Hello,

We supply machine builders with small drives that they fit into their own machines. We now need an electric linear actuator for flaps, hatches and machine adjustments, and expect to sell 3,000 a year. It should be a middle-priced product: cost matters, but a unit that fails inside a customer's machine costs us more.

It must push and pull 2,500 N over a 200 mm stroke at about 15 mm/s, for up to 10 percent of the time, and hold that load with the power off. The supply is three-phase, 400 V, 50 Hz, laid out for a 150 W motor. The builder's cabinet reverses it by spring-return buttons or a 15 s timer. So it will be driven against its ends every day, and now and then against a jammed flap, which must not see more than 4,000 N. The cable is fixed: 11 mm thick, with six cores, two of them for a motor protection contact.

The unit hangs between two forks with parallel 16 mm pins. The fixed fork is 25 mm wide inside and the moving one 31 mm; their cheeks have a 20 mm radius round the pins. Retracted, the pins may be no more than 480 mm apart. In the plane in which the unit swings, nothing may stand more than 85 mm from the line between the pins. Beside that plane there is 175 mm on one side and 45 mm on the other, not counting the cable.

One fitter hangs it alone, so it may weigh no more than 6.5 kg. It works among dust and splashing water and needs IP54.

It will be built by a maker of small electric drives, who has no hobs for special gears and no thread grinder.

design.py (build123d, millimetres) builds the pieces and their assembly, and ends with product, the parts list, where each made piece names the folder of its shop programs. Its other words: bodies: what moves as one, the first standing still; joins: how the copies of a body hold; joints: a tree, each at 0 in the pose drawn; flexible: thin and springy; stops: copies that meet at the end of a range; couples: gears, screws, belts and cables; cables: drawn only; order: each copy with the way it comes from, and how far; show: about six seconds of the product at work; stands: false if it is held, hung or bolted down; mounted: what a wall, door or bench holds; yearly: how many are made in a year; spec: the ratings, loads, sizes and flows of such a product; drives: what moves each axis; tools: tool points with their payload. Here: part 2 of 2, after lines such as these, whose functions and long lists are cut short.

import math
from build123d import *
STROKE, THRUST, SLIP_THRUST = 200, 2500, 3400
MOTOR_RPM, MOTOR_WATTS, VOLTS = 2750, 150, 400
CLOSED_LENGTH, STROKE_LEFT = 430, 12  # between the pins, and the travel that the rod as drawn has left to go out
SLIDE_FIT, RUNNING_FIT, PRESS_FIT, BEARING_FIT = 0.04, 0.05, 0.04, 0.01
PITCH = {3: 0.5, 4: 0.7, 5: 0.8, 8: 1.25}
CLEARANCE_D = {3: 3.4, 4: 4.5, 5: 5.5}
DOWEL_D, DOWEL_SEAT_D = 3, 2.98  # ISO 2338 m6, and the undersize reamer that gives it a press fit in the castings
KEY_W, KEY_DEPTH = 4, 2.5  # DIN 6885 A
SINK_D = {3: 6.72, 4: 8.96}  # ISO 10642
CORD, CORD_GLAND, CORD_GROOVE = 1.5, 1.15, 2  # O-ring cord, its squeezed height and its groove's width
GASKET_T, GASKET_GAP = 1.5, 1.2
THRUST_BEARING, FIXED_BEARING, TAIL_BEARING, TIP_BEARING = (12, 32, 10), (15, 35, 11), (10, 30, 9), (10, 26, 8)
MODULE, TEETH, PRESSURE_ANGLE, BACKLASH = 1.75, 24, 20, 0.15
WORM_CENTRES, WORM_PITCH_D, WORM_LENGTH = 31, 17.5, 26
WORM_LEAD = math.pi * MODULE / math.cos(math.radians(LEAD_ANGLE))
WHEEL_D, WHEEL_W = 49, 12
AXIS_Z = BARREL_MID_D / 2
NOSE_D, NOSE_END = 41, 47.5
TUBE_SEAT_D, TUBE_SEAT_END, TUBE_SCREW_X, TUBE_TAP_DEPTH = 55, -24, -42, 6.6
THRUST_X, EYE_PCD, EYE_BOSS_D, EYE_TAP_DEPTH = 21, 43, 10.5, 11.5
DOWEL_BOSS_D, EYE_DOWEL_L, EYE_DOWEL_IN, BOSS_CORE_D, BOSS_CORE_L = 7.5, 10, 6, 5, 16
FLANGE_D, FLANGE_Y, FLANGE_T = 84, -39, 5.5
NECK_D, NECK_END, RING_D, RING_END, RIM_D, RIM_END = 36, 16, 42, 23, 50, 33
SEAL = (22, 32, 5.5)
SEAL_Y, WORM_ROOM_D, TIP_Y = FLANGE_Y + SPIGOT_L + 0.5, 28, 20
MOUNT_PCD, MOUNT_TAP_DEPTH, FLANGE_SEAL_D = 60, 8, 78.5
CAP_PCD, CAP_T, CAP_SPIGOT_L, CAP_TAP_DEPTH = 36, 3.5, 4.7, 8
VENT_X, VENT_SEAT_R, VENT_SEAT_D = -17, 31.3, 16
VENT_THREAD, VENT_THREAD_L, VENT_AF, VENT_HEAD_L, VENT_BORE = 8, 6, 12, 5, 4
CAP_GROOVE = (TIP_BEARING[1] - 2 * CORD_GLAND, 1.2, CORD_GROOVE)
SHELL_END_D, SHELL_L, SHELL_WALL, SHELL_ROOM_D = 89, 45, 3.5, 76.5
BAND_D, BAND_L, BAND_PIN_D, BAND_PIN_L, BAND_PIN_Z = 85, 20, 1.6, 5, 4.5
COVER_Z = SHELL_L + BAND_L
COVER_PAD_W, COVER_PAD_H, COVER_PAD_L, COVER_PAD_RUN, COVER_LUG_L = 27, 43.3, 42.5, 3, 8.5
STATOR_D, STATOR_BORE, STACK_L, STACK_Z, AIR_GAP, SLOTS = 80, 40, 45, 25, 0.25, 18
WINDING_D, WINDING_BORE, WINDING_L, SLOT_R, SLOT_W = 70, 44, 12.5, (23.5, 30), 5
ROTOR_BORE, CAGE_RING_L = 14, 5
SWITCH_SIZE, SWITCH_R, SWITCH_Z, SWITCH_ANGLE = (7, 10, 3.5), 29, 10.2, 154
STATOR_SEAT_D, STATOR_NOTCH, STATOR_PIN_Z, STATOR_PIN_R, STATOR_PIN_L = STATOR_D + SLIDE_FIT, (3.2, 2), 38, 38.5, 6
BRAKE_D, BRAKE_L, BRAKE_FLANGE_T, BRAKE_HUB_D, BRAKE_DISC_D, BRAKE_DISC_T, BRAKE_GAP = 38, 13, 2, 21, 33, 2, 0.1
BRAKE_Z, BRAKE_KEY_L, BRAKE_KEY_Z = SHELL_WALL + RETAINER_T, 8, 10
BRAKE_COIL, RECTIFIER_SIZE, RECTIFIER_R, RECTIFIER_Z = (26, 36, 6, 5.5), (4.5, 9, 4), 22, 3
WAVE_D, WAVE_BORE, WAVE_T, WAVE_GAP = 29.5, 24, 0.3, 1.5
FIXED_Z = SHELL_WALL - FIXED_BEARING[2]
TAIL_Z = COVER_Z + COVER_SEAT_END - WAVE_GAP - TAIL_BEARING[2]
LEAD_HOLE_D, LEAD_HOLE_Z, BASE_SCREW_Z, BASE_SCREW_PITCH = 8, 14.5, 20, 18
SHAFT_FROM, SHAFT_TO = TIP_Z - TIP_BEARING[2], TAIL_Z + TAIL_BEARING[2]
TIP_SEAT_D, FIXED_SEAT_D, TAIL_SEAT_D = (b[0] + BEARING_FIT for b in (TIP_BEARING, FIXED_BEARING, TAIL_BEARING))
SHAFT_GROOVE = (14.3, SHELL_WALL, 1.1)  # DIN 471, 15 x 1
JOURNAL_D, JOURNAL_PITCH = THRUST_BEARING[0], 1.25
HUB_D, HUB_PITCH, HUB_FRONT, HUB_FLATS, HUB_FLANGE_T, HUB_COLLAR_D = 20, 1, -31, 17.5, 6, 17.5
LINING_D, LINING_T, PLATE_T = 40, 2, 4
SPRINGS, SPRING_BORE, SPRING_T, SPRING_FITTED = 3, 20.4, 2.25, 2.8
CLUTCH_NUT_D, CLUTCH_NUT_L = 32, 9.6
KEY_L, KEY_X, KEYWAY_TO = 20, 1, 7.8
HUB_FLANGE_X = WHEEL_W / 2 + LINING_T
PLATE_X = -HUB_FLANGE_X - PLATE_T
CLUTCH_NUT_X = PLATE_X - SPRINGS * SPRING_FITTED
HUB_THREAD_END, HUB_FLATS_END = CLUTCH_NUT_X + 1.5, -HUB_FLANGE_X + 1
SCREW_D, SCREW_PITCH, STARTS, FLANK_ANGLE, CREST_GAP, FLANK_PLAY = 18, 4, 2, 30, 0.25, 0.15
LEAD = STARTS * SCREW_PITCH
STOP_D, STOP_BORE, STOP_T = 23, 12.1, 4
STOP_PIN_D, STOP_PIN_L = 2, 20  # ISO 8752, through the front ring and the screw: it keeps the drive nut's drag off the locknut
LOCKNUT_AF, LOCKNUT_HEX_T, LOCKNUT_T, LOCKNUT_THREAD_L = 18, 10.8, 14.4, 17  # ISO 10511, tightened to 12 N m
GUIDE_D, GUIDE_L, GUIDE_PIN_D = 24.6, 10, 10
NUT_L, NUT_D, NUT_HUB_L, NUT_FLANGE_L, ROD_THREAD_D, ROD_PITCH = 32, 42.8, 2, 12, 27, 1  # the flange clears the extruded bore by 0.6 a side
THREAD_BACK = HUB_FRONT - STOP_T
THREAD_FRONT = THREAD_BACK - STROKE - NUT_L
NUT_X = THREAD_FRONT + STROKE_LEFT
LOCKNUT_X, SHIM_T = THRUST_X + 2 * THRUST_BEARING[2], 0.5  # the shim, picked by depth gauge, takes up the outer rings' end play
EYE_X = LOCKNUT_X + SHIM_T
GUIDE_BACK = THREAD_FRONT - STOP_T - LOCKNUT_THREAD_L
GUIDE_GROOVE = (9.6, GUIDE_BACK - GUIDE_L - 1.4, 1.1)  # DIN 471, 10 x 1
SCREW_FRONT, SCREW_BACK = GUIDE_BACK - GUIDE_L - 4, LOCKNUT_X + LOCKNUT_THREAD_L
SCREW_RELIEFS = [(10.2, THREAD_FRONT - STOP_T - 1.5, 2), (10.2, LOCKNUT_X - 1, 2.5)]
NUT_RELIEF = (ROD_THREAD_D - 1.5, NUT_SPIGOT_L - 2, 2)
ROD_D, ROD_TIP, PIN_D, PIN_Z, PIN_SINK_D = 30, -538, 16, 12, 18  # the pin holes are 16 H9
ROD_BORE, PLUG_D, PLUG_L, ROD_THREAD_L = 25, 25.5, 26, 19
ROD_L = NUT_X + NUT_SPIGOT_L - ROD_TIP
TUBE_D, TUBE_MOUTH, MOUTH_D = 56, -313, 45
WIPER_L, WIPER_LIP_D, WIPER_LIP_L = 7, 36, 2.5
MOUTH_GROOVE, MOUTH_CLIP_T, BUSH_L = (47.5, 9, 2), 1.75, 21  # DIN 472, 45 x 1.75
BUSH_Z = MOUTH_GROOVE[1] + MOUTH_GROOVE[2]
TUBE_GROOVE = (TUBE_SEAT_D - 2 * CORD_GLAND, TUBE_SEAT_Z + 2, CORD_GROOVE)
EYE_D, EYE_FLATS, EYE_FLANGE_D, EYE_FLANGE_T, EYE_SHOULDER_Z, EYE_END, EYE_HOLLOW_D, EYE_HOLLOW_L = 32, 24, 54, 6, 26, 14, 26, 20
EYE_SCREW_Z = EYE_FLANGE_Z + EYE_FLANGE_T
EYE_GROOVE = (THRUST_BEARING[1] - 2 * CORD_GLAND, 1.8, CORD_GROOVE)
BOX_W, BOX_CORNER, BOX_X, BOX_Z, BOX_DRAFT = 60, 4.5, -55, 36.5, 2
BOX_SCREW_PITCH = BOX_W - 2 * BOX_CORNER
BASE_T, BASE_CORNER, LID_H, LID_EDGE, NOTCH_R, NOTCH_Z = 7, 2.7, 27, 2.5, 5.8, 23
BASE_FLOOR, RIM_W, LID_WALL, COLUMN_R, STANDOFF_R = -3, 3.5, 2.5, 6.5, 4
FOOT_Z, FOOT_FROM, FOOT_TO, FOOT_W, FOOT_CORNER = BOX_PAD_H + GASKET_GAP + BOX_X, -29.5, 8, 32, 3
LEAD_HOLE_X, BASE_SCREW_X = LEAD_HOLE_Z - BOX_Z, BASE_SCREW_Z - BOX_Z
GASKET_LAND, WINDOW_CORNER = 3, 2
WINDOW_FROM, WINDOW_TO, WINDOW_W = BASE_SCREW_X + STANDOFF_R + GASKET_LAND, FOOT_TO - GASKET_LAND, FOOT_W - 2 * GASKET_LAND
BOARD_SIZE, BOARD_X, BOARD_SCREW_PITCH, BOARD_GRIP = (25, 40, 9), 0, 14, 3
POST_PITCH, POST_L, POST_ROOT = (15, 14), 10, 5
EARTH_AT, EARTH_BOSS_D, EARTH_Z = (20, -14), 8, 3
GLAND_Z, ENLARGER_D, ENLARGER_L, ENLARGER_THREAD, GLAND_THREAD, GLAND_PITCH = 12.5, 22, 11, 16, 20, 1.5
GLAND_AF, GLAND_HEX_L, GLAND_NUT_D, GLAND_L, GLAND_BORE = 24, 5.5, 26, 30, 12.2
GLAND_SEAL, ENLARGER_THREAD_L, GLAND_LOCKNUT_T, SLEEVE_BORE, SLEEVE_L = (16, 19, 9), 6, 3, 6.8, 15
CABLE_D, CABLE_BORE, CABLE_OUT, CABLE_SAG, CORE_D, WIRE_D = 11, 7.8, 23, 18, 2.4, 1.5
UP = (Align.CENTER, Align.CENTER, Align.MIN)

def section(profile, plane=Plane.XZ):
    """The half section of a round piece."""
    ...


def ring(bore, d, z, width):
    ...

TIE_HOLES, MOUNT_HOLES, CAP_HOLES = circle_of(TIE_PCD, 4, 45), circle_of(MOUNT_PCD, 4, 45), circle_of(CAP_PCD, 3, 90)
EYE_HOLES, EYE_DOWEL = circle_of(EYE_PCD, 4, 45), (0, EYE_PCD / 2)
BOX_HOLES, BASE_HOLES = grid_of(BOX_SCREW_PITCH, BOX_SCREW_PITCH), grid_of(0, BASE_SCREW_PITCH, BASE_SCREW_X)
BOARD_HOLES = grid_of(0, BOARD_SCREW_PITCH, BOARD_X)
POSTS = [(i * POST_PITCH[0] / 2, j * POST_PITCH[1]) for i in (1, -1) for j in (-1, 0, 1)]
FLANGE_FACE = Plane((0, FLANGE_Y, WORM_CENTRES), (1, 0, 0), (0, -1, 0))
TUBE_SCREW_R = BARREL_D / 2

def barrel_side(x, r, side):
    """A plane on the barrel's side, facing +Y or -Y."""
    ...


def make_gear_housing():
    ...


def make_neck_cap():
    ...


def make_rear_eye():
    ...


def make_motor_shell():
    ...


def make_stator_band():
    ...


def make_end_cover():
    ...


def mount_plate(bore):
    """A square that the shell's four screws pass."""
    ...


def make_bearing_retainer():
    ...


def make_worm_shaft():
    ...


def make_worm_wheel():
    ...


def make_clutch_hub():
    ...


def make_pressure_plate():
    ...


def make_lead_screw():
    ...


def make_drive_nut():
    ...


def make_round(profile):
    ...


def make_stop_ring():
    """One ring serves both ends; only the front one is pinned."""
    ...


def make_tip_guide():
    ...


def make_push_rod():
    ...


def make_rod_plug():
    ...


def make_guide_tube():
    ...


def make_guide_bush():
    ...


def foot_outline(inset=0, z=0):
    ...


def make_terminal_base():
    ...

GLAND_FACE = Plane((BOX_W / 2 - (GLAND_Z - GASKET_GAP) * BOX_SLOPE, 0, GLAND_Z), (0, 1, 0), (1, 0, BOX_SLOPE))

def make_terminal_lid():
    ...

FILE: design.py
def notched_square(inset, notch_r):
    """Corners (x, y, radius) of a square that passes inside the four screws."""
    side, notch = BOX_W / 2 - inset, BOX_SCREW_PITCH / 2 - notch_r
    corners = [(side, notch, 0.6), (notch, notch, notch_r), (notch, side, 0.6)]
    for _ in range(9):
        x, y, radius = corners[-3]
        corners.append((-y, x, radius))
    return corners


LID_GASKET = notched_square(0.3, STANDOFF_R + 0.3), notched_square(RIM_W, STANDOFF_R + RIM_W)


def make_lid_gasket():
    with BuildPart() as gasket:
        with BuildSketch() as frame:
            for corners, mode in zip(LID_GASKET, (Mode.ADD, Mode.SUBTRACT)):
                Polygon(*[corner[:2] for corner in corners], align=None, mode=mode)
                for x, y, radius in corners:
                    fillet(frame.vertices().sort_by_distance((x, y, 0))[0], radius)
        extrude(amount=GASKET_T)
    return gasket.part


def make_base_gasket():
    with BuildPart() as gasket:
        extrude(foot_outline(), GASKET_T)
        with Locations((LEAD_HOLE_X, 0, GASKET_T)):
            Hole(LEAD_HOLE_D / 2)
        with Locations(*BASE_HOLES):
            Hole(STANDOFF_R + 0.3)
        with BuildSketch():
            with Locations(((WINDOW_FROM + WINDOW_TO) / 2, 0)):
                RectangleRounded(WINDOW_TO - WINDOW_FROM, WINDOW_W, WINDOW_CORNER)
        extrude(amount=GASKET_T, mode=Mode.SUBTRACT)
    return gasket.part


# ================================================================ bought pieces
def make_washer(bore, d, thickness):
    with BuildPart() as washer:
        revolve(ring(bore, d, 0, thickness), Axis.Z)
    return washer.part


def hexagon(across_flats, z=0):
    with BuildSketch(Plane.XY.offset(z)) as outline:
        RegularPolygon(across_flats / 2, 6, major_radius=False)
    return outline.sketch


def make_hex_nut(d, across_flats, height):
    with BuildPart() as nut:
        extrude(hexagon(across_flats), height)
        corner = 0.06 * across_flats
        revolve(section([(d, 0), (across_flats, 0), (1.2 * across_flats, corner), (1.2 * across_flats, height - corner),
                         (across_flats, height), (d, height)]), Axis.Z, mode=Mode.INTERSECT)
    return nut.part


def make_locknut():
    """A hexagon with the collar that holds its nylon ring."""
    with BuildPart() as nut:
        add(make_hex_nut(JOURNAL_D, LOCKNUT_AF, LOCKNUT_HEX_T))
        revolve(section([(JOURNAL_D, 1), (LOCKNUT_AF - 1.1, 1), (LOCKNUT_AF - 1.1, LOCKNUT_T, 0, 1.2), (JOURNAL_D, LOCKNUT_T)]), Axis.Z)
    return nut.part


def make_cap_screw(d, length, head_d, key):
    with BuildPart() as screw:
        revolve(section([(0, -length), (d, -length, 0.1 * d), (d, 0), (head_d, 0), (head_d, d, 0.1 * d), (0, d)]), Axis.Z)
        extrude(hexagon(key, d), -0.55 * d, mode=Mode.SUBTRACT)
    return screw.part


def make_button_screw(d, length, head_d, head_h, key):
    with BuildPart() as screw:
        revolve(section([(0, -length), (d, -length, 0.1 * d), (d, 0), (head_d, 0), (head_d, head_h, 0, 0.85 * head_h), (0, head_h)]), Axis.Z)
        extrude(hexagon(key, head_h), -0.35 * d, mode=Mode.SUBTRACT)
    return screw.part


def make_countersunk_screw(d, length, key):
    with BuildPart() as screw:
        revolve(section([(0, -length), (d, -length, 0.1 * d), (d, (d - SINK_D[d]) / 2), (SINK_D[d], 0), (0, 0)]), Axis.Z)
        extrude(hexagon(key), -0.45 * d, mode=Mode.SUBTRACT)
    return screw.part


def make_pan_screw(d, length, head_d, head_h):
    with BuildPart() as screw:
        revolve(section([(0, -length), (d, -length, 0.1 * d), (d, 0), (head_d, 0), (head_d, head_h, 0, 0.55 * head_h), (0, head_h)]), Axis.Z)
        with BuildSketch(Plane.XY.offset(head_h)):
            Rectangle(0.55 * head_d, 0.12 * head_d)
            Rectangle(0.12 * head_d, 0.55 * head_d)
        extrude(amount=-0.55 * head_h, mode=Mode.SUBTRACT)
    return screw.part


def make_dowel(length):
    return make_round([(0, 0), (DOWEL_D, 0, 0.3), (DOWEL_D, length, 0.3), (0, length)])


def raceway(bearing):
    """A bearing's pitch diameter, ball diameter and the diameter of its inner ring's land."""
    bore, d, _ = bearing
    return (bore + d) / 2, 0.3 * (d - bore), bore + 0.32 * (d - bore)


def make_inner_ring(bearing):
    (bore, _, width), (pitch_d, ball_d, land_d) = bearing, raceway(bearing)
    with BuildPart() as inner:
        revolve(section([(bore, 0, 0.3), (land_d, 0), (land_d, width), (bore, width, 0.3)]), Axis.Z)
        with Locations((0, 0, width / 2)):
            Torus(pitch_d / 2, ball_d / 2 + 0.03, mode=Mode.SUBTRACT)
    return inner.part


def make_outer_ring(bearing):
    """The outer ring with its row of balls as one ring, and with shields on every type"""
    (_, d, width), (pitch_d, ball_d, land_d) = bearing, raceway(bearing)
    with BuildPart() as outer:
        revolve(section([(land_d + 0.5, 0), (d, 0, 0.3), (d, width, 0.3), (land_d + 0.5, width)]), Axis.Z)
        revolve(ring(land_d, 2 * pitch_d - land_d, 0.6, width - 1.2), Axis.Z, mode=Mode.SUBTRACT)
        with Locations((0, 0, width / 2)):
            Torus(pitch_d / 2, ball_d / 2)
    return outer.part


def make_o_ring(bore):
    with BuildPart() as o_ring:
        Torus((bore + CORD) / 2, CORD / 2)
    return o_ring.part


def make_circlip(bore, d, thickness):
    with BuildPart() as clip:
        revolve(ring(bore, d, 0, thickness), Axis.Z, 325)
    return clip.part


def make_key(length):
    with BuildPart() as key:
        with BuildSketch():
            SlotOverall(length, KEY_W)
        extrude(amount=KEY_W)
    return key.part


def make_disc_spring():
    rise = SPRING_FITTED - SPRING_T
    return make_round([(SPRING_BORE, 0), (SPRING_BORE + 1, 0), (LINING_D, rise), (LINING_D, SPRING_FITTED), (LINING_D - 1, SPRING_FITTED), (SPRING_BORE, SPRING_T)])


def make_clutch_nut():
    with BuildPart() as nut:
        revolve(section([(HUB_D, 0), (CLUTCH_NUT_D, 0, 1.5), (CLUTCH_NUT_D, 6), (CLUTCH_NUT_D - 5, 6), (CLUTCH_NUT_D - 5, CLUTCH_NUT_L, 1), (HUB_D, CLUTCH_NUT_L)]), Axis.Z)
        with PolarLocations(CLUTCH_NUT_D / 2, 4):
            Box(4, 4, 2 * CLUTCH_NUT_L, mode=Mode.SUBTRACT)
    return nut.part


def make_wave_washer():
    """Its waves are drawn as one bow"""
    crest, reach = WAVE_GAP + 0.2 - WAVE_T, WAVE_D / 2
    with BuildPart() as washer:
        with BuildSketch(Plane.XZ):
            with BuildLine():
                for z in (0, WAVE_T):
                    ThreePointArc((-reach, z), (0, z + crest), (reach, z))
                for x in (-reach, reach):
                    Line((x, 0), (x, WAVE_T))
            make_face()
        extrude(amount=WAVE_D, both=True)
        revolve(ring(WAVE_BORE, WAVE_D - 0.1, -1, 2 * WAVE_GAP), Axis.Z, mode=Mode.INTERSECT)
    return washer.part


def make_lip_seal():
    bore, d, width = SEAL
    return make_round([(d, 0, 0.4), (d, width), (bore + 1, width), (bore + 1, width - 2), (bore - 0.4, 1.5), (bore + 2, 0.5), (bore + 3, width - 1.5),
                       (d - 3, width - 1.5), (d - 3, 0)])


def make_wiper():
    return make_round([(MOUTH_D, 0, 0.3), (MOUTH_D, WIPER_L, 0.5), (ROD_D + 3, WIPER_L), (ROD_D + 2, 0.5), (ROD_D - 0.4, -WIPER_LIP_L + 0.7),
                       (ROD_D - 0.4, -WIPER_LIP_L), (ROD_D + 2, -WIPER_LIP_L), (WIPER_LIP_D, 0)])


def make_vent():
    """The membrane is drawn as a web between the bore and the ports, and the sealing ring under the head is left out"""
    with BuildPart() as vent:
        extrude(hexagon(VENT_AF), VENT_HEAD_L)
        revolve(section([(0, -VENT_THREAD_L), (VENT_THREAD, -VENT_THREAD_L, 0.6), (VENT_THREAD, 0), (0, 0)]), Axis.Z)
        revolve(ring(0, VENT_BORE, -VENT_THREAD_L, VENT_THREAD_L + 2), Axis.Z, mode=Mode.SUBTRACT)
        with Locations((0, 0, 3)), PolarLocations(0, 3):
            Box(3, 2 * VENT_AF, 0.8, mode=Mode.SUBTRACT)
    return vent.part


def stator_slots():
    with BuildSketch() as slots:
        with PolarLocations(sum(SLOT_R) / 2, SLOTS):
            SlotCenterToCenter(SLOT_R[1] - SLOT_R[0], SLOT_W)
    return slots.sketch


def make_stator_core():
    with BuildPart() as core:
        revolve(section([(STATOR_BORE, 0), (STATOR_D, 0, 0.4), (STATOR_D, STACK_L, 0.4), (STATOR_BORE, STACK_L)]), Axis.Z)
        extrude(stator_slots(), STACK_L, mode=Mode.SUBTRACT)
        with PolarLocations(STATOR_BORE / 2, SLOTS):
            Box(4, 1.8, STACK_L, align=UP, mode=Mode.SUBTRACT)
        with Locations(Plane((0, BAND_D / 2, SHELL_L + BAND_PIN_Z - STACK_Z), z_dir=(0, 1, 0))):
            Hole(BAND_PIN_D / 2, BAND_PIN_L + 0.5)
        with Locations((0, -STATOR_D / 2)):
            Box(STATOR_NOTCH[0], 2 * STATOR_NOTCH[1], STACK_L, align=UP, mode=Mode.SUBTRACT)
    return core.part


def make_stator_winding():
    with BuildPart() as winding:
        extrude(stator_slots(), STACK_L)
        for z, way in ((0, -1), (STACK_L, 1)):
            top = z + way * WINDING_L
            revolve(section([(STATOR_BORE + 1.5, z), (WINDING_D, z, 0, 2), (WINDING_D, top, 0, 4), (WINDING_BORE, top, 0, 4)]), Axis.Z)
        with Locations((0, 0, SWITCH_Z - STACK_Z)), PolarLocations(SWITCH_R, 1, SWITCH_ANGLE):
            Box(*SWITCH_SIZE, align=UP, mode=Mode.SUBTRACT)
    return winding.part


def make_thermal_switch():
    with BuildPart() as switch:
        Box(*SWITCH_SIZE, align=UP)
        fillet(switch.edges().filter_by(Axis.Y), 1)
    return switch.part


def make_rotor():
    """Laminations and cast cage as one solid"""
    d, back = STATOR_BORE - 2 * AIR_GAP, STACK_L + CAGE_RING_L
    return make_round([(ROTOR_BORE, 0, 0.2), (24, 0), (25, -CAGE_RING_L), (d - 2, -CAGE_RING_L, 0.5), (d - 1.5, 0), (d, 0), (d, STACK_L), (d - 1.5, STACK_L),
                       (d - 2, back, 0.5), (25, back), (24, STACK_L), (ROTOR_BORE, STACK_L, 0.2)])


def make_brake_coil():
    """The coil, potted in resin with its rectifier."""
    with BuildPart() as coil:
        revolve(ring(*BRAKE_COIL), Axis.Z)
        with Locations((-RECTIFIER_R, 0, RECTIFIER_Z)):
            Box(*RECTIFIER_SIZE, align=(Align.MIN, Align.CENTER, Align.MIN))
    return coil.part


def make_brake_body():
    """Flange, armature, springs and magnet body as one solid"""
    with BuildPart() as body:
        extrude(mount_plate(BRAKE_HUB_D + 1), BRAKE_FLANGE_T)
        revolve(section([(BRAKE_HUB_D + 1, 0), (BRAKE_D, 0), (BRAKE_D, BRAKE_L, 0.5), (BRAKE_HUB_D + 1, BRAKE_L)]), Axis.Z)
        revolve(ring(0, BRAKE_DISC_D + 1, BRAKE_FLANGE_T, BRAKE_DISC_T + 2 * BRAKE_GAP), Axis.Z, mode=Mode.SUBTRACT)
        add(make_brake_coil(), mode=Mode.SUBTRACT)
    return body.part


def make_brake_disc():
    """The lined disc with its hub, which floats on a key."""
    bore = FIXED_SEAT_D + SLIDE_FIT
    with BuildPart() as disc:
        revolve(section([(bore, 0, 0.3), (BRAKE_HUB_D, 0), (BRAKE_HUB_D, BRAKE_KEY_L + 1), (bore, BRAKE_KEY_L + 1, 0.3)]), Axis.Z)
        revolve(ring(bore, BRAKE_DISC_D, BRAKE_FLANGE_T + BRAKE_GAP, BRAKE_DISC_T), Axis.Z)
        Box(FIXED_BEARING[0] / 2 + KEY_W - KEY_DEPTH + 0.2, KEY_W + SLIDE_FIT, BRAKE_L, align=(Align.MIN, Align.CENTER, Align.MIN), mode=Mode.SUBTRACT)
    return disc.part


def make_band_pin():
    return make_round([(0, -BAND_PIN_L), (BAND_PIN_D, -BAND_PIN_L, 0.2), (BAND_PIN_D, 0), (3, 0), (3, 1.1, 0, 1), (0, 1.1)])


def post_root():
    """The head of a stud, moulded into the board."""
    with BuildPart() as root:
        Cylinder(4 / 2, POST_ROOT, align=(Align.CENTER, Align.CENTER, Align.MAX))
        extrude(hexagon(5.5, -POST_ROOT), 2)
    return root.part


def make_terminal_board():
    with BuildPart() as board:
        with BuildSketch():
            RectangleRounded(*BOARD_SIZE[:2], 2)
        extrude(amount=BOARD_SIZE[2])
        with Locations((0, 0, BOARD_SIZE[2])), GridLocations(0, BOARD_SCREW_PITCH, 1, 2):
            CounterBoreHole(CLEARANCE_D[4] / 2, 3.8, BOARD_SIZE[2] - BOARD_GRIP)
        with Locations(*[(x, y, BOARD_SIZE[2]) for x, y in POSTS]):
            add(post_root(), mode=Mode.SUBTRACT)
    return board.part


def make_terminal_post():
    """An M4 stud with its two nuts and the ring lugs between them, as one solid"""
    with BuildPart() as post:
        add(post_root())
        Cylinder(4 / 2, POST_L, align=UP)
        extrude(hexagon(7), 3.2)
        with Locations((0, 0, 3.2)):
            Cylinder(4, 2, align=UP)
        extrude(hexagon(7, 5.2), 3.2)
    return post.part


def make_enlarger():
    return make_round([(GLAND_BORE, -ENLARGER_THREAD_L), (ENLARGER_THREAD, -ENLARGER_THREAD_L, 0.4), (ENLARGER_THREAD, 0), (ENLARGER_D, 0, 0.3), (ENLARGER_D, ENLARGER_L, 0.3),
                       (GLAND_THREAD, ENLARGER_L), (GLAND_THREAD, 2), (GLAND_BORE, 2)])


def make_gland():
    with BuildPart() as gland:
        revolve(section([(0, -8), (GLAND_THREAD, -8, 0.6), (GLAND_THREAD, GLAND_HEX_L + 2), (GLAND_NUT_D - 2.5, GLAND_HEX_L + 2),
                         (GLAND_NUT_D - 2.5, GLAND_HEX_L + 11), (GLAND_NUT_D - 1, GLAND_HEX_L + 11.5), (GLAND_NUT_D - 1, GLAND_L, 0, 6.4), (0, GLAND_L)]), Axis.Z)
        with BuildSketch():
            RegularPolygon(GLAND_AF / 2, 6, major_radius=False)
            Circle(GLAND_AF / 2 + 1.5, mode=Mode.INTERSECT)
        extrude(amount=GLAND_HEX_L)
        with BuildSketch(Plane.XY.offset(GLAND_HEX_L + 2)):
            RegularPolygon(GLAND_AF / 2, 6, major_radius=False, rotation=20)
            Circle(GLAND_NUT_D / 2, mode=Mode.INTERSECT)
        extrude(amount=9)
        revolve(ring(0, GLAND_BORE, -8, GLAND_L + 8), Axis.Z, mode=Mode.SUBTRACT)
        revolve(ring(0, *GLAND_SEAL), Axis.Z, mode=Mode.SUBTRACT)
    return gland.part


def make_gland_seal():
    return make_washer(CABLE_D - 1, GLAND_SEAL[0], GLAND_SEAL[2])


CABLE_BEND_R = CABLE_OUT / math.radians(CABLE_SAG)


def make_cable_sheath():
    """The supply cable's sheath, from inside the enlarger to its cut end; z = 0 is the gland's mouth."""
    with BuildPart() as sheath:
        with BuildSketch() as wall:
            Circle(CABLE_D / 2)
            Circle(CABLE_BORE / 2, mode=Mode.SUBTRACT)
        extrude(amount=-GLAND_L - ENLARGER_L)
        revolve(wall.sketch, Axis((0, CABLE_BEND_R, 0), (-1, 0, 0)), CABLE_SAG)
    return sheath.part


# ================================================================ places
def on_tube(x, spin=0, flip=False):
    """On the tube's axis, with Z toward the rear."""
    return Location(Plane((x, 0, AXIS_Z), (0, 1, 0), (1, 0, 0))) * Rot(Z=spin) * Rot(X=180 * flip)


def on_motor(z, x=0, y=0, spin=0, flip=False):
    """On the motor's axis, with Z toward its end."""
    return Pos(Z=AXIS_Z) * Location(FLANGE_FACE) * Pos(x, y, z) * Rot(Z=spin) * Rot(Y=180 * flip)


def on_box(x=0, y=0, z=0):
    return Location(Plane((BOX_X, FLANGE_Y - BOX_Z, AXIS_Z + WORM_CENTRES), (0, -1, 0), (-1, 0, 0))) * Pos(x, y, z)


def on_gland(z):
    return on_box() * Location(GLAND_FACE) * Pos(Z=z)


def on_barrel(x, r, side):
    return Pos(Z=AXIS_Z) * Location(barrel_side(x, r, side))


def middle(size):
    return size[1] + size[2] / 2


CAP_Z = FLANGE_Y - RIM_END
SWITCH_PLACE = on_motor(SWITCH_Z, spin=SWITCH_ANGLE) * Pos(SWITCH_R, 0)
BOARD_TOP, SLEEVE_Z = BASE_FLOOR + BOARD_SIZE[2], BASE_FLOOR + 0.5 - SLEEVE_L

if __name__ == "__main__":
    stop_ring, locknut = make_stop_ring(), make_locknut()
    lining, disc_spring = make_washer(HUB_D + 0.2, LINING_D, LINING_T), make_disc_spring()
    thrust_inner, thrust_outer = make_inner_ring(THRUST_BEARING), make_outer_ring(THRUST_BEARING)
    m4x8, m4x14, m5x16 = make_cap_screw(4, 8, 7, 3), make_cap_screw(4, 14, 7, 3), make_cap_screw(5, 16, 8.5, 4)
    tie_screw, lid_screw = make_pan_screw(3, 35, 5.6, 2.4), make_pan_screw(4, 30, 8, 3.1)
    tube_screw, cap_screw = make_countersunk_screw(4, 10, 2.5), make_countersunk_screw(3, 10, 2)
    shell_screw = make_button_screw(4, 14, 7.6, 2.2, 2.5)
    tie_washer, post = make_washer(3.2, 7, 0.5), make_terminal_post()
    assembly = Compound(children=[
        Pos(Z=AXIS_Z) * make_gear_housing(),  # Gear housing-1
        on_tube(TUBE_MOUTH) * make_guide_tube(),  # Guide tube-1
        on_tube(TUBE_MOUTH + BUSH_Z) * make_guide_bush(),  # Guide bush-1
        on_tube(TUBE_MOUTH + BUSH_Z - MOUTH_CLIP_T) * make_circlip(39, MOUTH_GROOVE[0], MOUTH_CLIP_T),  # Bush circlip-1
        on_tube(TUBE_MOUTH) * make_wiper(),  # Wiper-1
        on_tube(TUBE_MOUTH + middle(TUBE_GROOVE)) * make_o_ring(52.5),  # Tube O-ring-1
        *[on_barrel(TUBE_SCREW_X, TUBE_SCREW_R, side) * tube_screw for side in (-1, 1)],  # Tube screw
        on_barrel(VENT_X, VENT_SEAT_R, 1) * make_vent(),  # Vent-1
        on_tube(EYE_X) * make_rear_eye(),  # Rear eye-1
        on_tube(EYE_X + middle(EYE_GROOVE)) * make_o_ring(29.5),  # Eye O-ring-1
        on_tube(LOCKNUT_X) * make_washer(EYE_HOLLOW_D, THRUST_BEARING[1] - 0.1, SHIM_T),  # Eye shim-1
        on_tube(NOSE_END - EYE_DOWEL_IN) * Pos(*EYE_DOWEL) * make_dowel(EYE_DOWEL_L),  # Eye dowel-1
        *[on_tube(EYE_X + EYE_SCREW_Z) * Pos(x, y) * m5x16 for x, y in EYE_HOLES],  # Eye screw
        on_tube(ROD_TIP) * make_push_rod(),  # Push rod-1
        on_tube(ROD_TIP) * make_rod_plug(),  # Rod plug-1
        on_tube(NUT_X) * make_drive_nut(),  # Drive nut-1
        on_tube(0) * make_lead_screw(),  # Lead screw-1
        *[on_tube(x) * stop_ring for x in (THREAD_BACK, THREAD_FRONT - STOP_T)],  # Stop ring
        on_tube(THREAD_FRONT - STOP_T / 2) * Pos(0, -STOP_PIN_L / 2) * Rot(X=-90) * make_circlip(STOP_PIN_D - 0.8, STOP_PIN_D, STOP_PIN_L),  # Stop pin-1
        *[on_tube(x, flip=flip) * locknut for x, flip in ((LOCKNUT_X, False), (THREAD_FRONT - STOP_T, True))],  # Locknut
        on_tube(GUIDE_BACK - GUIDE_L - 0.1) * make_tip_guide(),  # Tip guide-1
        on_tube(GUIDE_GROOVE[1]) * make_circlip(GUIDE_GROOVE[0], 13.2, 1),  # Guide circlip-1
        on_barrel(KEY_X, JOURNAL_D / 2 - KEY_DEPTH, 1) * make_key(KEY_L),  # Key-1
        on_tube(0) * make_clutch_hub(),  # Clutch hub-1
        on_tube(0) * make_worm_wheel(),  # Worm wheel-1
        *[on_tube(x) * lining for x in (WHEEL_W / 2, -HUB_FLANGE_X)],  # Friction lining
        on_tube(PLATE_X) * make_pressure_plate(),  # Pressure plate-1
        *[on_tube(PLATE_X - (k + 1 - k % 2) * SPRING_FITTED, flip=k % 2) * disc_spring for k in range(SPRINGS)],  # Disc spring
        on_tube(CLUTCH_NUT_X, flip=True) * make_clutch_nut(),  # Clutch nut-1
        *[on_tube(THRUST_X + k * THRUST_BEARING[2]) * thrust_inner for k in range(2)],  # Thrust bearing inner
        *[on_tube(THRUST_X + k * THRUST_BEARING[2]) * thrust_outer for k in range(2)],  # Thrust bearing outer
        on_motor(0) * make_worm_shaft(),  # Worm shaft-1

        on_motor(STACK_Z) * make_rotor(),  # Rotor-1
        on_motor(SHAFT_GROOVE[1]) * make_circlip(SHAFT_GROOVE[0], 19, 1),  # Shaft circlip-1
        on_motor(FIXED_Z) * make_inner_ring(FIXED_BEARING),  # Fixed bearing inner-1
        on_motor(FIXED_Z) * make_outer_ring(FIXED_BEARING),  # Fixed bearing outer-1
        on_motor(TAIL_Z) * make_inner_ring(TAIL_BEARING),  # Tail bearing inner-1
        on_motor(TAIL_Z) * make_outer_ring(TAIL_BEARING),  # Tail bearing outer-1
        on_motor(SHAFT_FROM) * make_inner_ring(TIP_BEARING),  # Tip bearing inner-1
        on_motor(SHAFT_FROM) * make_outer_ring(TIP_BEARING),  # Tip bearing outer-1
        on_motor(SHAFT_TO) * make_wave_washer(),  # Wave washer-1
        on_motor(FLANGE_Y - SEAL_Y - SEAL[2]) * make_lip_seal(),  # Lip seal-1
        on_motor(CAP_Z) * make_neck_cap(),  # Neck cap-1
        on_motor(CAP_Z + middle(CAP_GROOVE)) * make_o_ring(23.5),  # Cap O-ring-1
        *[on_motor(CAP_Z - CAP_T, x, y, flip=True) * cap_screw for x, y in CAP_HOLES],  # Cap screw
        on_motor(0) * make_motor_shell(),  # Motor shell-1
        on_motor(-CORD_GLAND / 2) * make_o_ring(FLANGE_SEAL_D - CORD),  # Shell O-ring-1
        on_motor(SHELL_WALL) * make_bearing_retainer(),  # Bearing retainer-1
        on_motor(BRAKE_KEY_Z, FIXED_BEARING[0] / 2 - KEY_DEPTH) * Rot(Y=90) * make_key(BRAKE_KEY_L),  # Brake key-1
        on_motor(BRAKE_Z) * make_brake_body(),  # Brake body-1
        on_motor(BRAKE_Z) * make_brake_coil(),  # Brake coil-1
        on_motor(BRAKE_Z) * make_brake_disc(),  # Brake disc-1
        *[on_motor(BRAKE_Z + BRAKE_FLANGE_T, x, y) * shell_screw for x, y in MOUNT_HOLES],  # Shell screw
        on_motor(STATOR_PIN_Z, 0, -STATOR_PIN_R) * Rot(X=90) * make_dowel(STATOR_PIN_L),  # Stator dowel-1
        on_motor(STACK_Z) * make_stator_core(),  # Stator core-1
        on_motor(STACK_Z) * make_stator_winding(),  # Stator winding-1
        SWITCH_PLACE * make_thermal_switch(),  # Thermal switch-1
        on_motor(SHELL_L) * make_stator_band(),  # Stator band-1
        on_motor(SHELL_L + BAND_PIN_Z, 0, BAND_D / 2) * Rot(X=-90) * make_band_pin(),  # Band pin-1
        on_motor(COVER_Z) * make_end_cover(),  # End cover-1
        *[on_motor(COVER_Z + COVER_LUG_L, x, y) * tie_washer for x, y in TIE_HOLES],  # Tie washer
        *[on_motor(COVER_Z + COVER_LUG_L + 0.5, x, y) * tie_screw for x, y in TIE_HOLES],  # Tie screw
        on_box(z=FOOT_Z - (GASKET_T + GASKET_GAP) / 2) * make_base_gasket(),  # Base gasket-1
        on_box() * make_terminal_base(),  # Terminal base-1
        *[on_box(x, y, BASE_FLOOR) * m4x14 for x, y in BASE_HOLES],  # Base screw
        on_box(LEAD_HOLE_X, 0, SLEEVE_Z) * make_washer(SLEEVE_BORE, LEAD_HOLE_D + 0.1, SLEEVE_L),  # Lead sleeve-1
        on_box(BOARD_X, 0, BASE_FLOOR) * make_terminal_board(),  # Terminal board-1
        *[on_box(BOARD_X + x, y, BOARD_TOP) * post for x, y in POSTS],  # Terminal post
        *[on_box(x, y, BASE_FLOOR + BOARD_GRIP) * m4x8 for x, y in BOARD_HOLES],  # Board screw
        on_box(*EARTH_AT, EARTH_Z) * make_washer(4.3, 8, 0.8),  # Earth lug-1
        on_box(*EARTH_AT, EARTH_Z + 0.8) * make_washer(4.3, 8, 0.5),  # Earth washer-1
        on_box(*EARTH_AT, EARTH_Z + 1.3) * make_pan_screw(4, 6, 8, 3.1),  # Earth screw-1
        on_box(z=(GASKET_GAP - GASKET_T) / 2) * make_lid_gasket(),  # Lid gasket-1
        on_box() * make_terminal_lid(),  # Terminal lid-1
        *[on_box(x, y, NOTCH_Z) * lid_screw for x, y in BOX_HOLES],  # Lid screw
        on_gland(0) * make_enlarger(),  # Enlarger-1
        on_gland(-LID_WALL - GLAND_LOCKNUT_T) * make_hex_nut(ENLARGER_THREAD, 19, GLAND_LOCKNUT_T),  # Gland nut-1
        on_gland(ENLARGER_L) * make_gland(),  # Cable gland-1
        on_gland(ENLARGER_L + GLAND_SEAL[1]) * make_gland_seal(),  # Gland seal-1
        on_gland(ENLARGER_L + GLAND_L) * make_cable_sheath(),  # Supply cable-1
    ])


# ================================================================ product
def point(place, x=0, y=0, z=0):
    return [round(v, 2) for v in (place * Pos(x, y, z)).position]


def way(place, x=0, y=0, z=0):
    return [round(v, 4) for v in ((place * Pos(x, y, z)).position - place.position).normalized()]


def through(place, *steps):
    """Cable points in one frame, each (position, direction)."""
    return [["frame", point(place, *at), way(place, *toward)] for at, toward in steps]


def thread(male, d, pitch, start, end):
    ends = [p if isinstance(p, tuple) else (0, 0, p) for p in (start, end)]
    return {"male": male, "d": d, "pitch": pitch, "from": ends[0], "to": ends[1]}


def made(name, material, finish, *threads):
    return {name: {"folder": name.lower().replace(" ", "_"), "material": material, "finish": finish, **({"threads": list(threads)} if threads else {})}}


def copies(name, count):
    return [f"{name}-{k + 1}" for k in range(count)]


def put(names, toward, travel, **more):
    return {"put": [names] if isinstance(names, str) else names, "from": toward, "travel": travel, **more}


FRONT, REAR, MOTOR_END, NECK_SIDE, ABOVE, BELOW = [-1, 0, 0], [1, 0, 0], [0, -1, 0], [0, 1, 0], [0, 0, 1], [0, 0, -1]
TUBE_AXIS, MOTOR_AXIS, GLAND_OUT = point(on_tube(0)), point(on_motor(0)), way(on_gland(0), z=1)
RUN_OUT, RUN_IN = -STROKE_LEFT, STROKE - STROKE_LEFT  # run in, the pin's centre stands 25 from the tube's mouth
ROD_PIN = point(on_tube(ROD_TIP + PIN_Z))
CAST_LOOK = "#a39d98 cast aluminium"
BEARINGS = {"Thrust": ("angular contact ball bearing 7201 BEGAP, 12 x 32 x 10", 36), "Fixed": ("BEARING 6202", 45), "Tail": ("BEARING 6200", 32), "Tip": ("BEARING 6000", 19)}
MOTOR = "frameless three-phase cage motor, two poles, 80 x 45, 400 V 150 W 0.5 A, 10 percent duty, class B"
BRAKE = "spring-applied brake 38 x 13 with flange, 0.2 N m, 230 V 6 W, rectifier built in"
GLAND = "cable gland M20x1.5 with strain relief, 6 to 12 mm, IP68"
BOARD = "motor terminal board 40 x 25, six M4 posts, 500 V 16 A"

LUG_Z, LUG_R, BUNDLE_R, UPWARD = BOARD_TOP + 4.2, 4, 2.45, (0, 0, 1)
U1, V1, W1, THERMAL_1, STAR, THERMAL_2 = [(BOARD_X + x, y, LUG_Z) for x, y in POSTS]
EARTH = (*EARTH_AT, EARTH_Z + 0.4)


def bundled(angle):
    """A wire's place across a round bundle."""
    return BUNDLE_R * math.cos(math.radians(angle)), BUNDLE_R * math.sin(math.radians(angle))


def laid(start, lug, heading, *points):
    """A wire's way through the terminal box, to a lug that it meets level; heading in degrees"""
    toward = Vector(1, 0, 0).rotate(Axis.Z, heading)
    places = [Vector(at) for at in (start, *points, Vector(lug) - LUG_R * toward)]
    return through(on_box(), *[(at, after - before) for before, at, after in zip(places, places[1:], places[2:])], (places[-1], toward))


def motor_lead(colour, angle, source, *route):
    """A lead from its source in the motor, through the sleeve, to a post."""
    u, v = bundled(angle)
    mouth, top = (LEAD_HOLE_X + u, v, SLEEVE_Z), (LEAD_HOLE_X + u, v, BASE_FLOOR + 1)
    source = source or through(on_box(), ((*mouth[:2], BOX_X + WINDING_D / 2 - 0.2), UPWARD))
    return {"d": WIRE_D, "finish": f"{colour} plastic", "through": source + through(on_box(), (mouth, UPWARD), (top, UPWARD)) + laid(top, *route)}


def from_switch(x):
    return through(SWITCH_PLACE, ((x, SWITCH_SIZE[1] / 2, 1), (0, 1, 0)))


def from_brake(y):
    """From the coil, past the end of the winding."""
    return through(on_motor(STACK_Z - WINDING_L), ((-RECTIFIER_R, y, -2.5), (-1, 0, 0)), ((-30, y, -1.5), (-1, 0, 0.25)))


def supply_core(colour, angle, *route):
    """A core of the supply cable, from the cut end, through the gland, to its terminal."""
    (u, v), sag, inward = bundled(angle), math.radians(CABLE_SAG), (0, 0, -1)
    cut_end = (u, CABLE_BEND_R - (CABLE_BEND_R - v) * math.cos(sag), (CABLE_BEND_R - v) * math.sin(sag)), (0, -math.sin(sag), -math.cos(sag))
    entry = (u, v, 1 - ENLARGER_THREAD_L)
    inside = through(on_gland(ENLARGER_L + GLAND_L), cut_end, ((u, v, 0), inward)) + through(on_gland(0), (entry, inward))
    return {"d": CORE_D, "finish": f"{colour} plastic", "through": inside + laid(GLAND_FACE.from_local_coords(entry), *route)}


def earth_link(*route):
    """From the tag of the gland's nut to the earth screw."""
    tag = (-9, 1.5, -LID_WALL - GLAND_LOCKNUT_T)
    return {"d": WIRE_D, "finish": "green-yellow plastic", "through": through(on_gland(0), (tag, (0, 0, -1))) + laid(GLAND_FACE.from_local_coords(tag), *route)}


product = {
    "name": "Electric linear actuator, 2500 N, 200 mm stroke",
    "yearly": 3000,
    "pieces": {
        **made("Gear housing", "aluminium A380", CAST_LOOK),
        **made("Motor shell", "aluminium A380", CAST_LOOK),
        **made("End cover", "aluminium A380", CAST_LOOK),
        **made("Terminal base", "aluminium A380", CAST_LOOK),
        **made("Stator band", "aluminium 6061-T6", "#a8a4a0 aluminium"),
        **made("Neck cap", "aluminium 6061-T6", "black anodised aluminium"),
        **made("Guide tube", "aluminium 6063-T6", "#cdc7bb anodised aluminium"),
        **made("Guide bush", "acetal (POM)", "white plastic"),
        **made("Push rod", "steel C45", "chrome", thread(False, ROD_THREAD_D, ROD_PITCH, ROD_L, ROD_L - ROD_THREAD_L)),
        **made("Rod plug", "free-cutting steel 11SMnPb30", "zinc steel"),
        **made("Drive nut", "phosphor bronze", "bronze", thread(True, ROD_THREAD_D, ROD_PITCH, 0, NUT_RELIEF[1])),
        **made("Lead screw", "steel C45", "steel", thread(True, JOURNAL_D, JOURNAL_PITCH, GUIDE_BACK, SCREW_RELIEFS[0][1]),
               thread(True, JOURNAL_D, JOURNAL_PITCH, SCREW_BACK, SCREW_RELIEFS[1][1] + SCREW_RELIEFS[1][2])),
        **made("Stop ring", "free-cutting steel 11SMnPb30", "steel"),
        **made("Tip guide", "acetal (POM)", "white plastic"),
        **made("Clutch hub", "steel C45", "blackened steel", thread(True, HUB_D, HUB_PITCH, HUB_FRONT, HUB_THREAD_END)),
        **made("Pressure plate", "structural steel S355", "blackened steel"),
        **made("Worm shaft", "alloy steel 42CrMo4", "steel"),
        **made("Bearing retainer", "mild steel S235", "zinc steel"),
        **made("Rear eye", "aluminium 6061-T6", "anodised aluminium"),
        **made("Terminal lid", "PA6-GF30 V0", "#1c1c1e plastic"),
        **made("Lid gasket", "rubber NBR", "black rubber"),
        **made("Base gasket", "rubber NBR", "black rubber"),
        **{f"{name} bearing {race}": {"bought": kind, "finish": "steel", "grams": round(grams * share)}
           for name, (kind, grams) in BEARINGS.items() for race, share in (("inner", 0.3), ("outer", 0.7))},
        "Stator core": {"bought": MOTOR, "finish": "dark grey steel", "material": "electrical steel M400-50A", "grams": 930},
        "Stator winding": {"bought": MOTOR, "finish": "copper", "material": "copper", "grams": 320},
        "Rotor": {"bought": MOTOR, "finish": "steel", "grams": 330},
        "Brake body": {"bought": BRAKE, "finish": "zinc steel", "grams": 80},
        "Brake coil": {"bought": BRAKE, "finish": "black plastic", "grams": 15},
        "Brake disc": {"bought": BRAKE, "finish": "dark grey steel", "grams": 13},
        "Worm wheel": {"bought": "throated worm wheel DIN 3975, module 1.75, 24 teeth, centre distance 31, CuSn12, 12 wide, bore 20 H7",
                       "finish": "bronze", "material": "phosphor bronze"},
        "Thermal switch": {"bought": "bimetal thermal cut-out, opens at 120 C, 250 V 2.5 A", "finish": "white plastic", "grams": 2},
        "Band pin": {"bought": "round head grooved pin ISO 8746 1.6x5", "finish": "stainless steel"},
        "Wave washer": {"bought": "wave spring washer 24 x 29.5 x 0.3, free height 3", "finish": "steel", "material": "spring steel", "flexible": True},
        "Shaft circlip": {"bought": "circlip DIN 471 15x1", "finish": "blackened steel", "material": "spring steel", "flexible": True},
        "Guide circlip": {"bought": "circlip DIN 471 10x1", "finish": "blackened steel", "material": "spring steel", "flexible": True},
        "Eye shim": {"bought": "bearing shim ring 26 x 32, 0.1 to 0.85 thick in steps of 0.05", "finish": "steel"},
        "Bush circlip": {"bought": "circlip DIN 472 45x1.75", "finish": "blackened steel", "material": "spring steel", "flexible": True},
        "Key": {"bought": "parallel key DIN 6885 A 4x4x20", "finish": "steel"},
        "Brake key": {"bought": "parallel key DIN 6885 A 4x4x8", "finish": "steel"},
        "Stop pin": {"bought": f"slotted spring pin ISO 8752 {STOP_PIN_D}x{STOP_PIN_L}", "finish": "blackened steel", "material": "spring steel"},
        "Friction lining": {"bought": "moulded friction lining for wet running, 40 x 20.2 x 2", "finish": "dark brown plastic", "material": "bakelite", "grams": 4},
        "Disc spring": {"bought": "disc spring DIN 2093 A 40 x 20.4 x 2.25, free height 3.15", "finish": "blackened steel", "material": "spring steel"},
        "Clutch nut": {"bought": "self-locking slotted shaft nut GUK M20x1", "finish": "zinc steel", "threads": [thread(False, HUB_D, HUB_PITCH, 0, CLUTCH_NUT_L)]},
        "Locknut": {"bought": "ISO10511 M12x1.25"},
        "Wiper": {"bought": "rod wiper seal 30 x 45 x 7, FKM", "finish": "#74402f rubber", "material": "rubber FKM"},
        "Lip seal": {"bought": "radial shaft seal 22 x 32 x 5.5, NBR", "finish": "black rubber", "material": "rubber NBR"},
        **{f"{name} O-ring": {"bought": f"ORING {bore}x{CORD}", "material": "rubber NBR"} for name, bore in (("Tube", 52.5), ("Eye", 29.5), ("Cap", 23.5), ("Shell", 77))},
        "Vent": {"bought": "screw-in membrane vent M8x1.25 with sealing ring, oil-repellent, IP67, 1 l/min at 70 mbar", "finish": "black plastic", "material": "PA6",
                 "threads": [thread(True, VENT_THREAD, PITCH[VENT_THREAD], 0, -VENT_THREAD_L)]},
        "Tube screw": {"bought": "ISO10642 M4x10"},
        "Cap screw": {"bought": "ISO10642 M3x10"},
        "Eye screw": {"bought": "ISO4762 M5x16"},
        "Eye dowel": {"bought": f"ISO2338 {DOWEL_D}x{EYE_DOWEL_L}"},
        "Stator dowel": {"bought": f"ISO2338 {DOWEL_D}x{STATOR_PIN_L}"},
        "Shell screw": {"bought": "ISO7380 M4x14"},  # low heads keep their distance from the winding's end turns
        "Base screw": {"bought": "ISO4762 M4x14"},
        "Board screw": {"bought": "ISO4762 M4x8"},
        "Tie screw": {"bought": "ISO7045 M3x35"},
        "Tie washer": {"bought": "ISO7089 M3"},
        "Lid screw": {"bought": "ISO7045 M4x30"},
        "Earth screw": {"bought": "ISO7045 M4x6", "finish": "brass"},
        "Earth washer": {"bought": "toothed lock washer DIN 6797 A 4.3", "finish": "zinc steel"},
        "Earth lug": {"bought": "ring terminal M4 for the earth wire", "finish": "brass"},
        "Lead sleeve": {"bought": "silicone cable bush 8 x 6.8 x 15", "finish": "black rubber", "material": "silicone"},
        "Terminal board": {"bought": BOARD, "finish": "#d9d2bd plastic", "material": "bakelite", "grams": 15},
        "Terminal post": {"bought": BOARD, "finish": "brass", "material": "brass C360", "grams": 3},
        # Enlarger and gland are sold with sealing rings under their shoulders, and the nut with an earth tag; these aren't drawn
        "Enlarger": {"bought": "cable gland enlarger M16x1.5 to M20x1.5, nickel-plated brass", "finish": "#9a8b7a nickel", "material": "brass C360",
                     "threads": [thread(True, ENLARGER_THREAD, GLAND_PITCH, 0, -ENLARGER_THREAD_L), thread(False, GLAND_THREAD, GLAND_PITCH, ENLARGER_L, 2)]},
        "Gland nut": {"bought": "cable gland locknut M16x1.5", "finish": "brass", "material": "brass C360", "threads": [thread(False, ENLARGER_THREAD, GLAND_PITCH, 0, GLAND_LOCKNUT_T)]},
        "Cable gland": {"bought": GLAND, "finish": "#b4b4b0 plastic", "material": "PA6",
                        "threads": [thread(True, GLAND_THREAD, GLAND_PITCH, 0, -8)]},
        "Gland seal": {"bought": GLAND, "finish": "black rubber", "material": "rubber CR"},
        "Supply cable": {"bought": "oil-resistant control cable H05VV5-F 6 G 1, 500 V", "finish": "#84848a plastic", "material": "PVC"},
    },
    "bodies": {
        "frame": ["Gear housing-1"],
        "rod": ["Push rod-1", "Rod plug-1", "Drive nut-1"],
        # Wheel and linings slip on the hub at a stop or an overload, and the tip guide floats on its pin; here they turn with the screw
        "screw": ["Lead screw-1", "Stop pin-1", "Tip guide-1", "Guide circlip-1", "Key-1", "Clutch hub-1", "Worm wheel-1", "Pressure plate-1", "Clutch nut-1",
                  *copies("Disc spring", SPRINGS), *(name for piece in ("Stop ring", "Locknut", "Friction lining", "Thrust bearing inner") for name in copies(piece, 2))],
        "rotor": ["Worm shaft-1", "Rotor-1", "Shaft circlip-1", "Brake key-1", "Brake disc-1", "Fixed bearing inner-1", "Tail bearing inner-1", "Tip bearing inner-1"],
    },
    "joins": [
        # The band is warmed and shrunk on the bare stator, and the thermal switch is tied in and varnished
        ["Guide bush-1", "Guide tube-1", "press"], ["Wiper-1", "Guide tube-1", "press"],
        ["Lip seal-1", "Gear housing-1", "press"], ["Rotor-1", "Worm shaft-1", "press"], ["Stator band-1", "Stator core-1", "press"],
        ["Band pin-1", "Stator core-1", "press"], ["Thermal switch-1", "Stator winding-1", "glue"], ["Stator dowel-1", "Motor shell-1", "press"],
        ["Supply cable-1", "Gland seal-1", "clamp"], ["Lead sleeve-1", "Motor shell-1", "press"], ["Eye dowel-1", "Gear housing-1", "press"],
        # Locking compound. Before it sets, the rod is turned back until its pin hole lines up with the nut's slots, and so with the eye's pin.
        # At the tube's screws it also seals the holes, which lie behind the O-ring.
        ["Push rod-1", "Drive nut-1", "glue"], ["Rod plug-1", "Push rod-1", "glue"],
        *([name, "Guide tube-1", "glue"] for name in copies("Tube screw", 2)),
        *([name, "Gear housing-1", "glue"] for name in copies("Shell screw", 4)),
        # The front stop's ring is pinned, so the drive nut can't drag its locknut loose. That nut still goes on the degreased thread
        # with high-strength locking compound.
        ["Stop pin-1", "Lead screw-1", "press"], ["Locknut-2", "Lead screw-1", "glue"],
        *([f"{name} bearing inner-1", "Worm shaft-1", "press"] for name in ("Fixed", "Tail", "Tip")),
    ],
    "joints": [
        {"name": "stroke", "type": "slide", "on": "frame", "moves": "rod", "at": point(on_tube(TUBE_MOUTH + BUSH_Z)), "axis": REAR, "range": [RUN_OUT, RUN_IN]},
        {"name": "screw", "type": "hinge", "on": "frame", "moves": "screw", "at": point(on_tube(THRUST_X + THRUST_BEARING[2])), "axis": REAR},
        {"name": "rotor", "type": "hinge", "on": "frame", "moves": "rotor", "at": MOTOR_AXIS, "axis": MOTOR_END},
    ],
    "stops": [{"joint": "stroke", "at": RUN_OUT, "between": ["Drive nut-1", "Stop ring-2"]}, {"joint": "stroke", "at": RUN_IN, "between": ["Drive nut-1", "Stop ring-1"]}],
    "couples": [
        {"follows": "screw", "drive": "stroke", "ratio": -360 / LEAD, "starts": STARTS, "between": ["Lead screw-1", "Drive nut-1"]},
        {"follows": "rotor", "drive": "screw", "ratio": -TEETH, "between": ["Worm shaft-1", "Worm wheel-1"]},
    ],
    # 0.52 N m x 24 x 0.53 in the worm = 6.6 N m; x 2 pi x 0.55 / 8 mm in the screw = 2,850 N. The clutch slips at 7.8 N m.
    "drives": [{"joint": "stroke", "by": ["Stator core-1", "Rotor-1"], "rated": THRUST, "peak": SLIP_THRUST,
                "speed": round(MOTOR_RPM / 60 / TEETH * LEAD, 1), "brake": True}],
    "tools": [{"on": "Push rod-1", "at": ROD_PIN, "payload_kg": round(THRUST / 9.81)}],
    # Supply: 3 x 400 V, 50 Hz, 0.5 A running and 2 A starting, from the fused reversing contactors in the machine's cabinet.
    #   Motor: cores L1, L2, L3 (1 mm2) to posts U1, V1, W1; the winding's star point lies on a post of its own.
    #   Brake: 230 V, 0.03 A, two leads to U1 and the star point; it closes whenever the contactors drop.
    # Control: 230 V, 0.1 A, the contactors' coil circuit, in series with the cabinet's stop button.
    #   Thermal switch: two cores to its two posts; at 120 C it drops the contactors.
    # Earth: the green and yellow core to the earth screw in the terminal base, and a link from there to the gland's brass nut.
    # There is no limit switch, encoder or circuit board: stop rings and clutch end the stroke, and the contactors
    #   are worked by spring-return buttons, or by a timer of 15 s.
    # The cores and the earth link lie in loops of 80 to 140 mm, the earth core longest: the lid is wired as it lies beside the base.
    "cables": [
        supply_core("brown", 0, U1, 55, (17, 6, 12), (10, 20, 12), (-4, 25, 13), (-19, 18, 16), (-25, 1, 19), (-21, -17, 18), (-8, -25, 13)),
        supply_core("black", 240, V1, -70, (15, -3, 11), (5, -8, 14), (-9, -14, 20), (-20, -6, 23), (-18, 9, 22), (-5, 16, 17)),
        supply_core("grey", 180, W1, -30, (17, -6, 12), (9, -21, 13), (-7, -24, 17), (-22, -12, 22), (-24, 7, 22), (-16, 18, 17), (-6, 20, 12)),
        supply_core("green-yellow", 300, EARTH, 65, (16, 6, 9), (10, 21, 8), (-4, 25, 10), (-19, 17, 13), (-25, 0, 16), (-18, -17, 14), (0, -26, 7)),
        supply_core("white", 60, THERMAL_1, -5, (14, 5, 16), (2, 17, 21), (-11, 18, 22), (-20, 9, 18), (-22, -7, 13)),
        supply_core("red", 120, THERMAL_2, 10, (16, -4, 15), (3, -16, 18), (-10, -18, 16), (-19, -7, 13), (-21, 6, 11)),
        earth_link(EARTH, 35, (14, -11, 16), (0, -17, 23), (-16, -23, 19), (-14, -26, 4), (3, -26, 2), (10, -24, 2)),
        motor_lead("black", 292.5, None, U1, -25, (-14, -4, 9), (-1, -10, 10)),
        motor_lead("red", 22.5, None, V1, -30, (-16, 3, 7), (-6, 5, 10)),
        motor_lead("blue", 67.5, None, W1, 20, (-16, 5, 7), (-6, 9, 10)),
        motor_lead("white", 337.5, None, STAR, -5, (-18, 0, 6)),
        motor_lead("orange", 157.5, from_switch(-1), THERMAL_1, -35, (-23, -1, 6), (-18, -6, 10)),
        motor_lead("orange", 112.5, from_switch(1), THERMAL_2, 40, (-19, 5, 7)),
        motor_lead("grey", 247.5, from_brake(-2.7), U1, 25, (-22, -7, 7), (-17, -16, 11), (-7, -19, 11)),
        motor_lead("grey", 202.5, from_brake(-0.9), STAR, 20, (-20, -2, 7)),
    ],
    "order": [
        {"put": ["Gear housing-1"]},
        {"group": "clutch", "steps": [
            {"put": ["Clutch hub-1"]},
            *(put(name, FRONT, 55) for name in ("Friction lining-1", "Worm wheel-1", "Friction lining-2", "Pressure plate-1", *copies("Disc spring", SPRINGS), "Clutch nut-1"))]},
        {"group": "rod", "steps": [{"put": ["Push rod-1"]}, put("Rod plug-1", FRONT, 30)]},
        {"group": "spindle", "steps": [
            {"put": ["Lead screw-1"]}, put("Stop ring-1", REAR, 100), put("Key-1", NECK_SIDE, 10), put("@clutch", REAR, 95),
            put("Drive nut-1", FRONT, 90, lead=LEAD, at=TUBE_AXIS), put("Stop ring-2", FRONT, 40),
            put("Stop pin-1", ABOVE, 25), put("Locknut-2", FRONT, 40),
            put("Tip guide-1", FRONT, 20), put("Guide circlip-1", FRONT, 10), put("@rod", FRONT, 75)]},
        put("@spindle", FRONT, 115),
        *(put([f"Thrust bearing inner-{k}", f"Thrust bearing outer-{k}"], REAR, 55) for k in (1, 2)),
        put("Locknut-1", REAR, 35), put("Eye shim-1", REAR, 35), put("Eye dowel-1", REAR, 15),
        {"group": "eye", "steps": [{"put": ["Rear eye-1"]}, put("Eye O-ring-1", FRONT, 30)]},
        put("@eye", REAR, 35), put(copies("Eye screw", 4), REAR, 75),
        {"group": "tube", "steps": [{"put": ["Guide tube-1"]}, put("Tube O-ring-1", REAR, 30), put("Guide bush-1", FRONT, 35), put("Bush circlip-1", FRONT, 15), put("Wiper-1", FRONT, 10)]},
        put("@tube", FRONT, 520), put("Tube screw-1", MOTOR_END, 20), put("Tube screw-2", NECK_SIDE, 20),
        put("Lip seal-1", MOTOR_END, 20),
        {"group": "shell", "steps": [{"put": ["Motor shell-1"]}, put("Stator dowel-1", BELOW, 10)]},
        put("Shell O-ring-1", MOTOR_END, 10), put("@shell", MOTOR_END, 15),
        {"group": "rotor", "steps": [
            {"put": ["Worm shaft-1"]}, put(["Fixed bearing inner-1", "Fixed bearing outer-1"], MOTOR_END, 120), put("Shaft circlip-1", MOTOR_END, 110),
            put("Bearing retainer-1", MOTOR_END, 110), put("Brake key-1", REAR, 30), put(["Brake body-1", "Brake coil-1", "Brake disc-1"], MOTOR_END, 110),
            put("Rotor-1", MOTOR_END, 90), put(["Tail bearing inner-1", "Tail bearing outer-1"], MOTOR_END, 15)]},
        put("@rotor", MOTOR_END, 120, lead=WORM_LEAD, at=MOTOR_AXIS),
        put(copies("Shell screw", 4), MOTOR_END, 115),
        put(["Tip bearing inner-1", "Tip bearing outer-1"], NECK_SIDE, 20),
        {"group": "cap", "steps": [{"put": ["Neck cap-1"]}, put("Cap O-ring-1", MOTOR_END, 10)]},
        put("@cap", NECK_SIDE, 10), put(copies("Cap screw", 3), NECK_SIDE, 15), put("Vent-1", NECK_SIDE, 15),
        {"group": "stator", "steps": [
            {"put": ["Stator core-1", "Stator winding-1"]}, put("Thermal switch-1", NECK_SIDE, 10), put("Stator band-1", MOTOR_END, 45), put("Band pin-1", ABOVE, 10)]},
        put("@stator", MOTOR_END, 100),
        {"group": "cover", "steps": [{"put": ["End cover-1"]}, put("Wave washer-1", NECK_SIDE, 45)]},
        put("@cover", MOTOR_END, 45), put(copies("Tie washer", 4), MOTOR_END, 45), put(copies("Tie screw", 4), MOTOR_END, 80),
        put("Base gasket-1", FRONT, 30), put("Terminal base-1", FRONT, 30), put(copies("Base screw", 2), FRONT, 25), put("Lead sleeve-1", FRONT, 25),
        put(["Terminal board-1", *copies("Terminal post", 6)], FRONT, 20), put(copies("Board screw", 2), FRONT, 30),
        {"group": "lid", "steps": [
            {"put": ["Terminal lid-1"]}, put("Enlarger-1", GLAND_OUT, 15),
            {"put": ["Gland nut-1"], "path": [[-10 * v for v in GLAND_OUT], [35, 0, 0]]},
            put(["Cable gland-1", "Gland seal-1"], GLAND_OUT, 15), put("Supply cable-1", GLAND_OUT, 50)]},
        put("Lid gasket-1", FRONT, 25), put("Earth lug-1", FRONT, 20), put("Earth washer-1", FRONT, 20), put("Earth screw-1", FRONT, 25),
        put("@lid", FRONT, 30), put(copies("Lid screw", 4), FRONT, 40),
    ],
    "show": [{"move": {"stroke": end}, "seconds": 3, "steady": True} for end in (RUN_IN, RUN_OUT)],
    "stands": False,
    "mounted": ["Rear eye-1"],  # it hangs between the eye's pin and the rod's, and may swing on both
    "spec": {"grams": 5000, "volts": VOLTS, "watts": MOTOR_WATTS, "ip": 54,
             "loads": [{"on": "Push rod-1", "newtons": THRUST, "way": toward, "at": ROD_PIN} for toward in (REAR, FRONT)]},
}
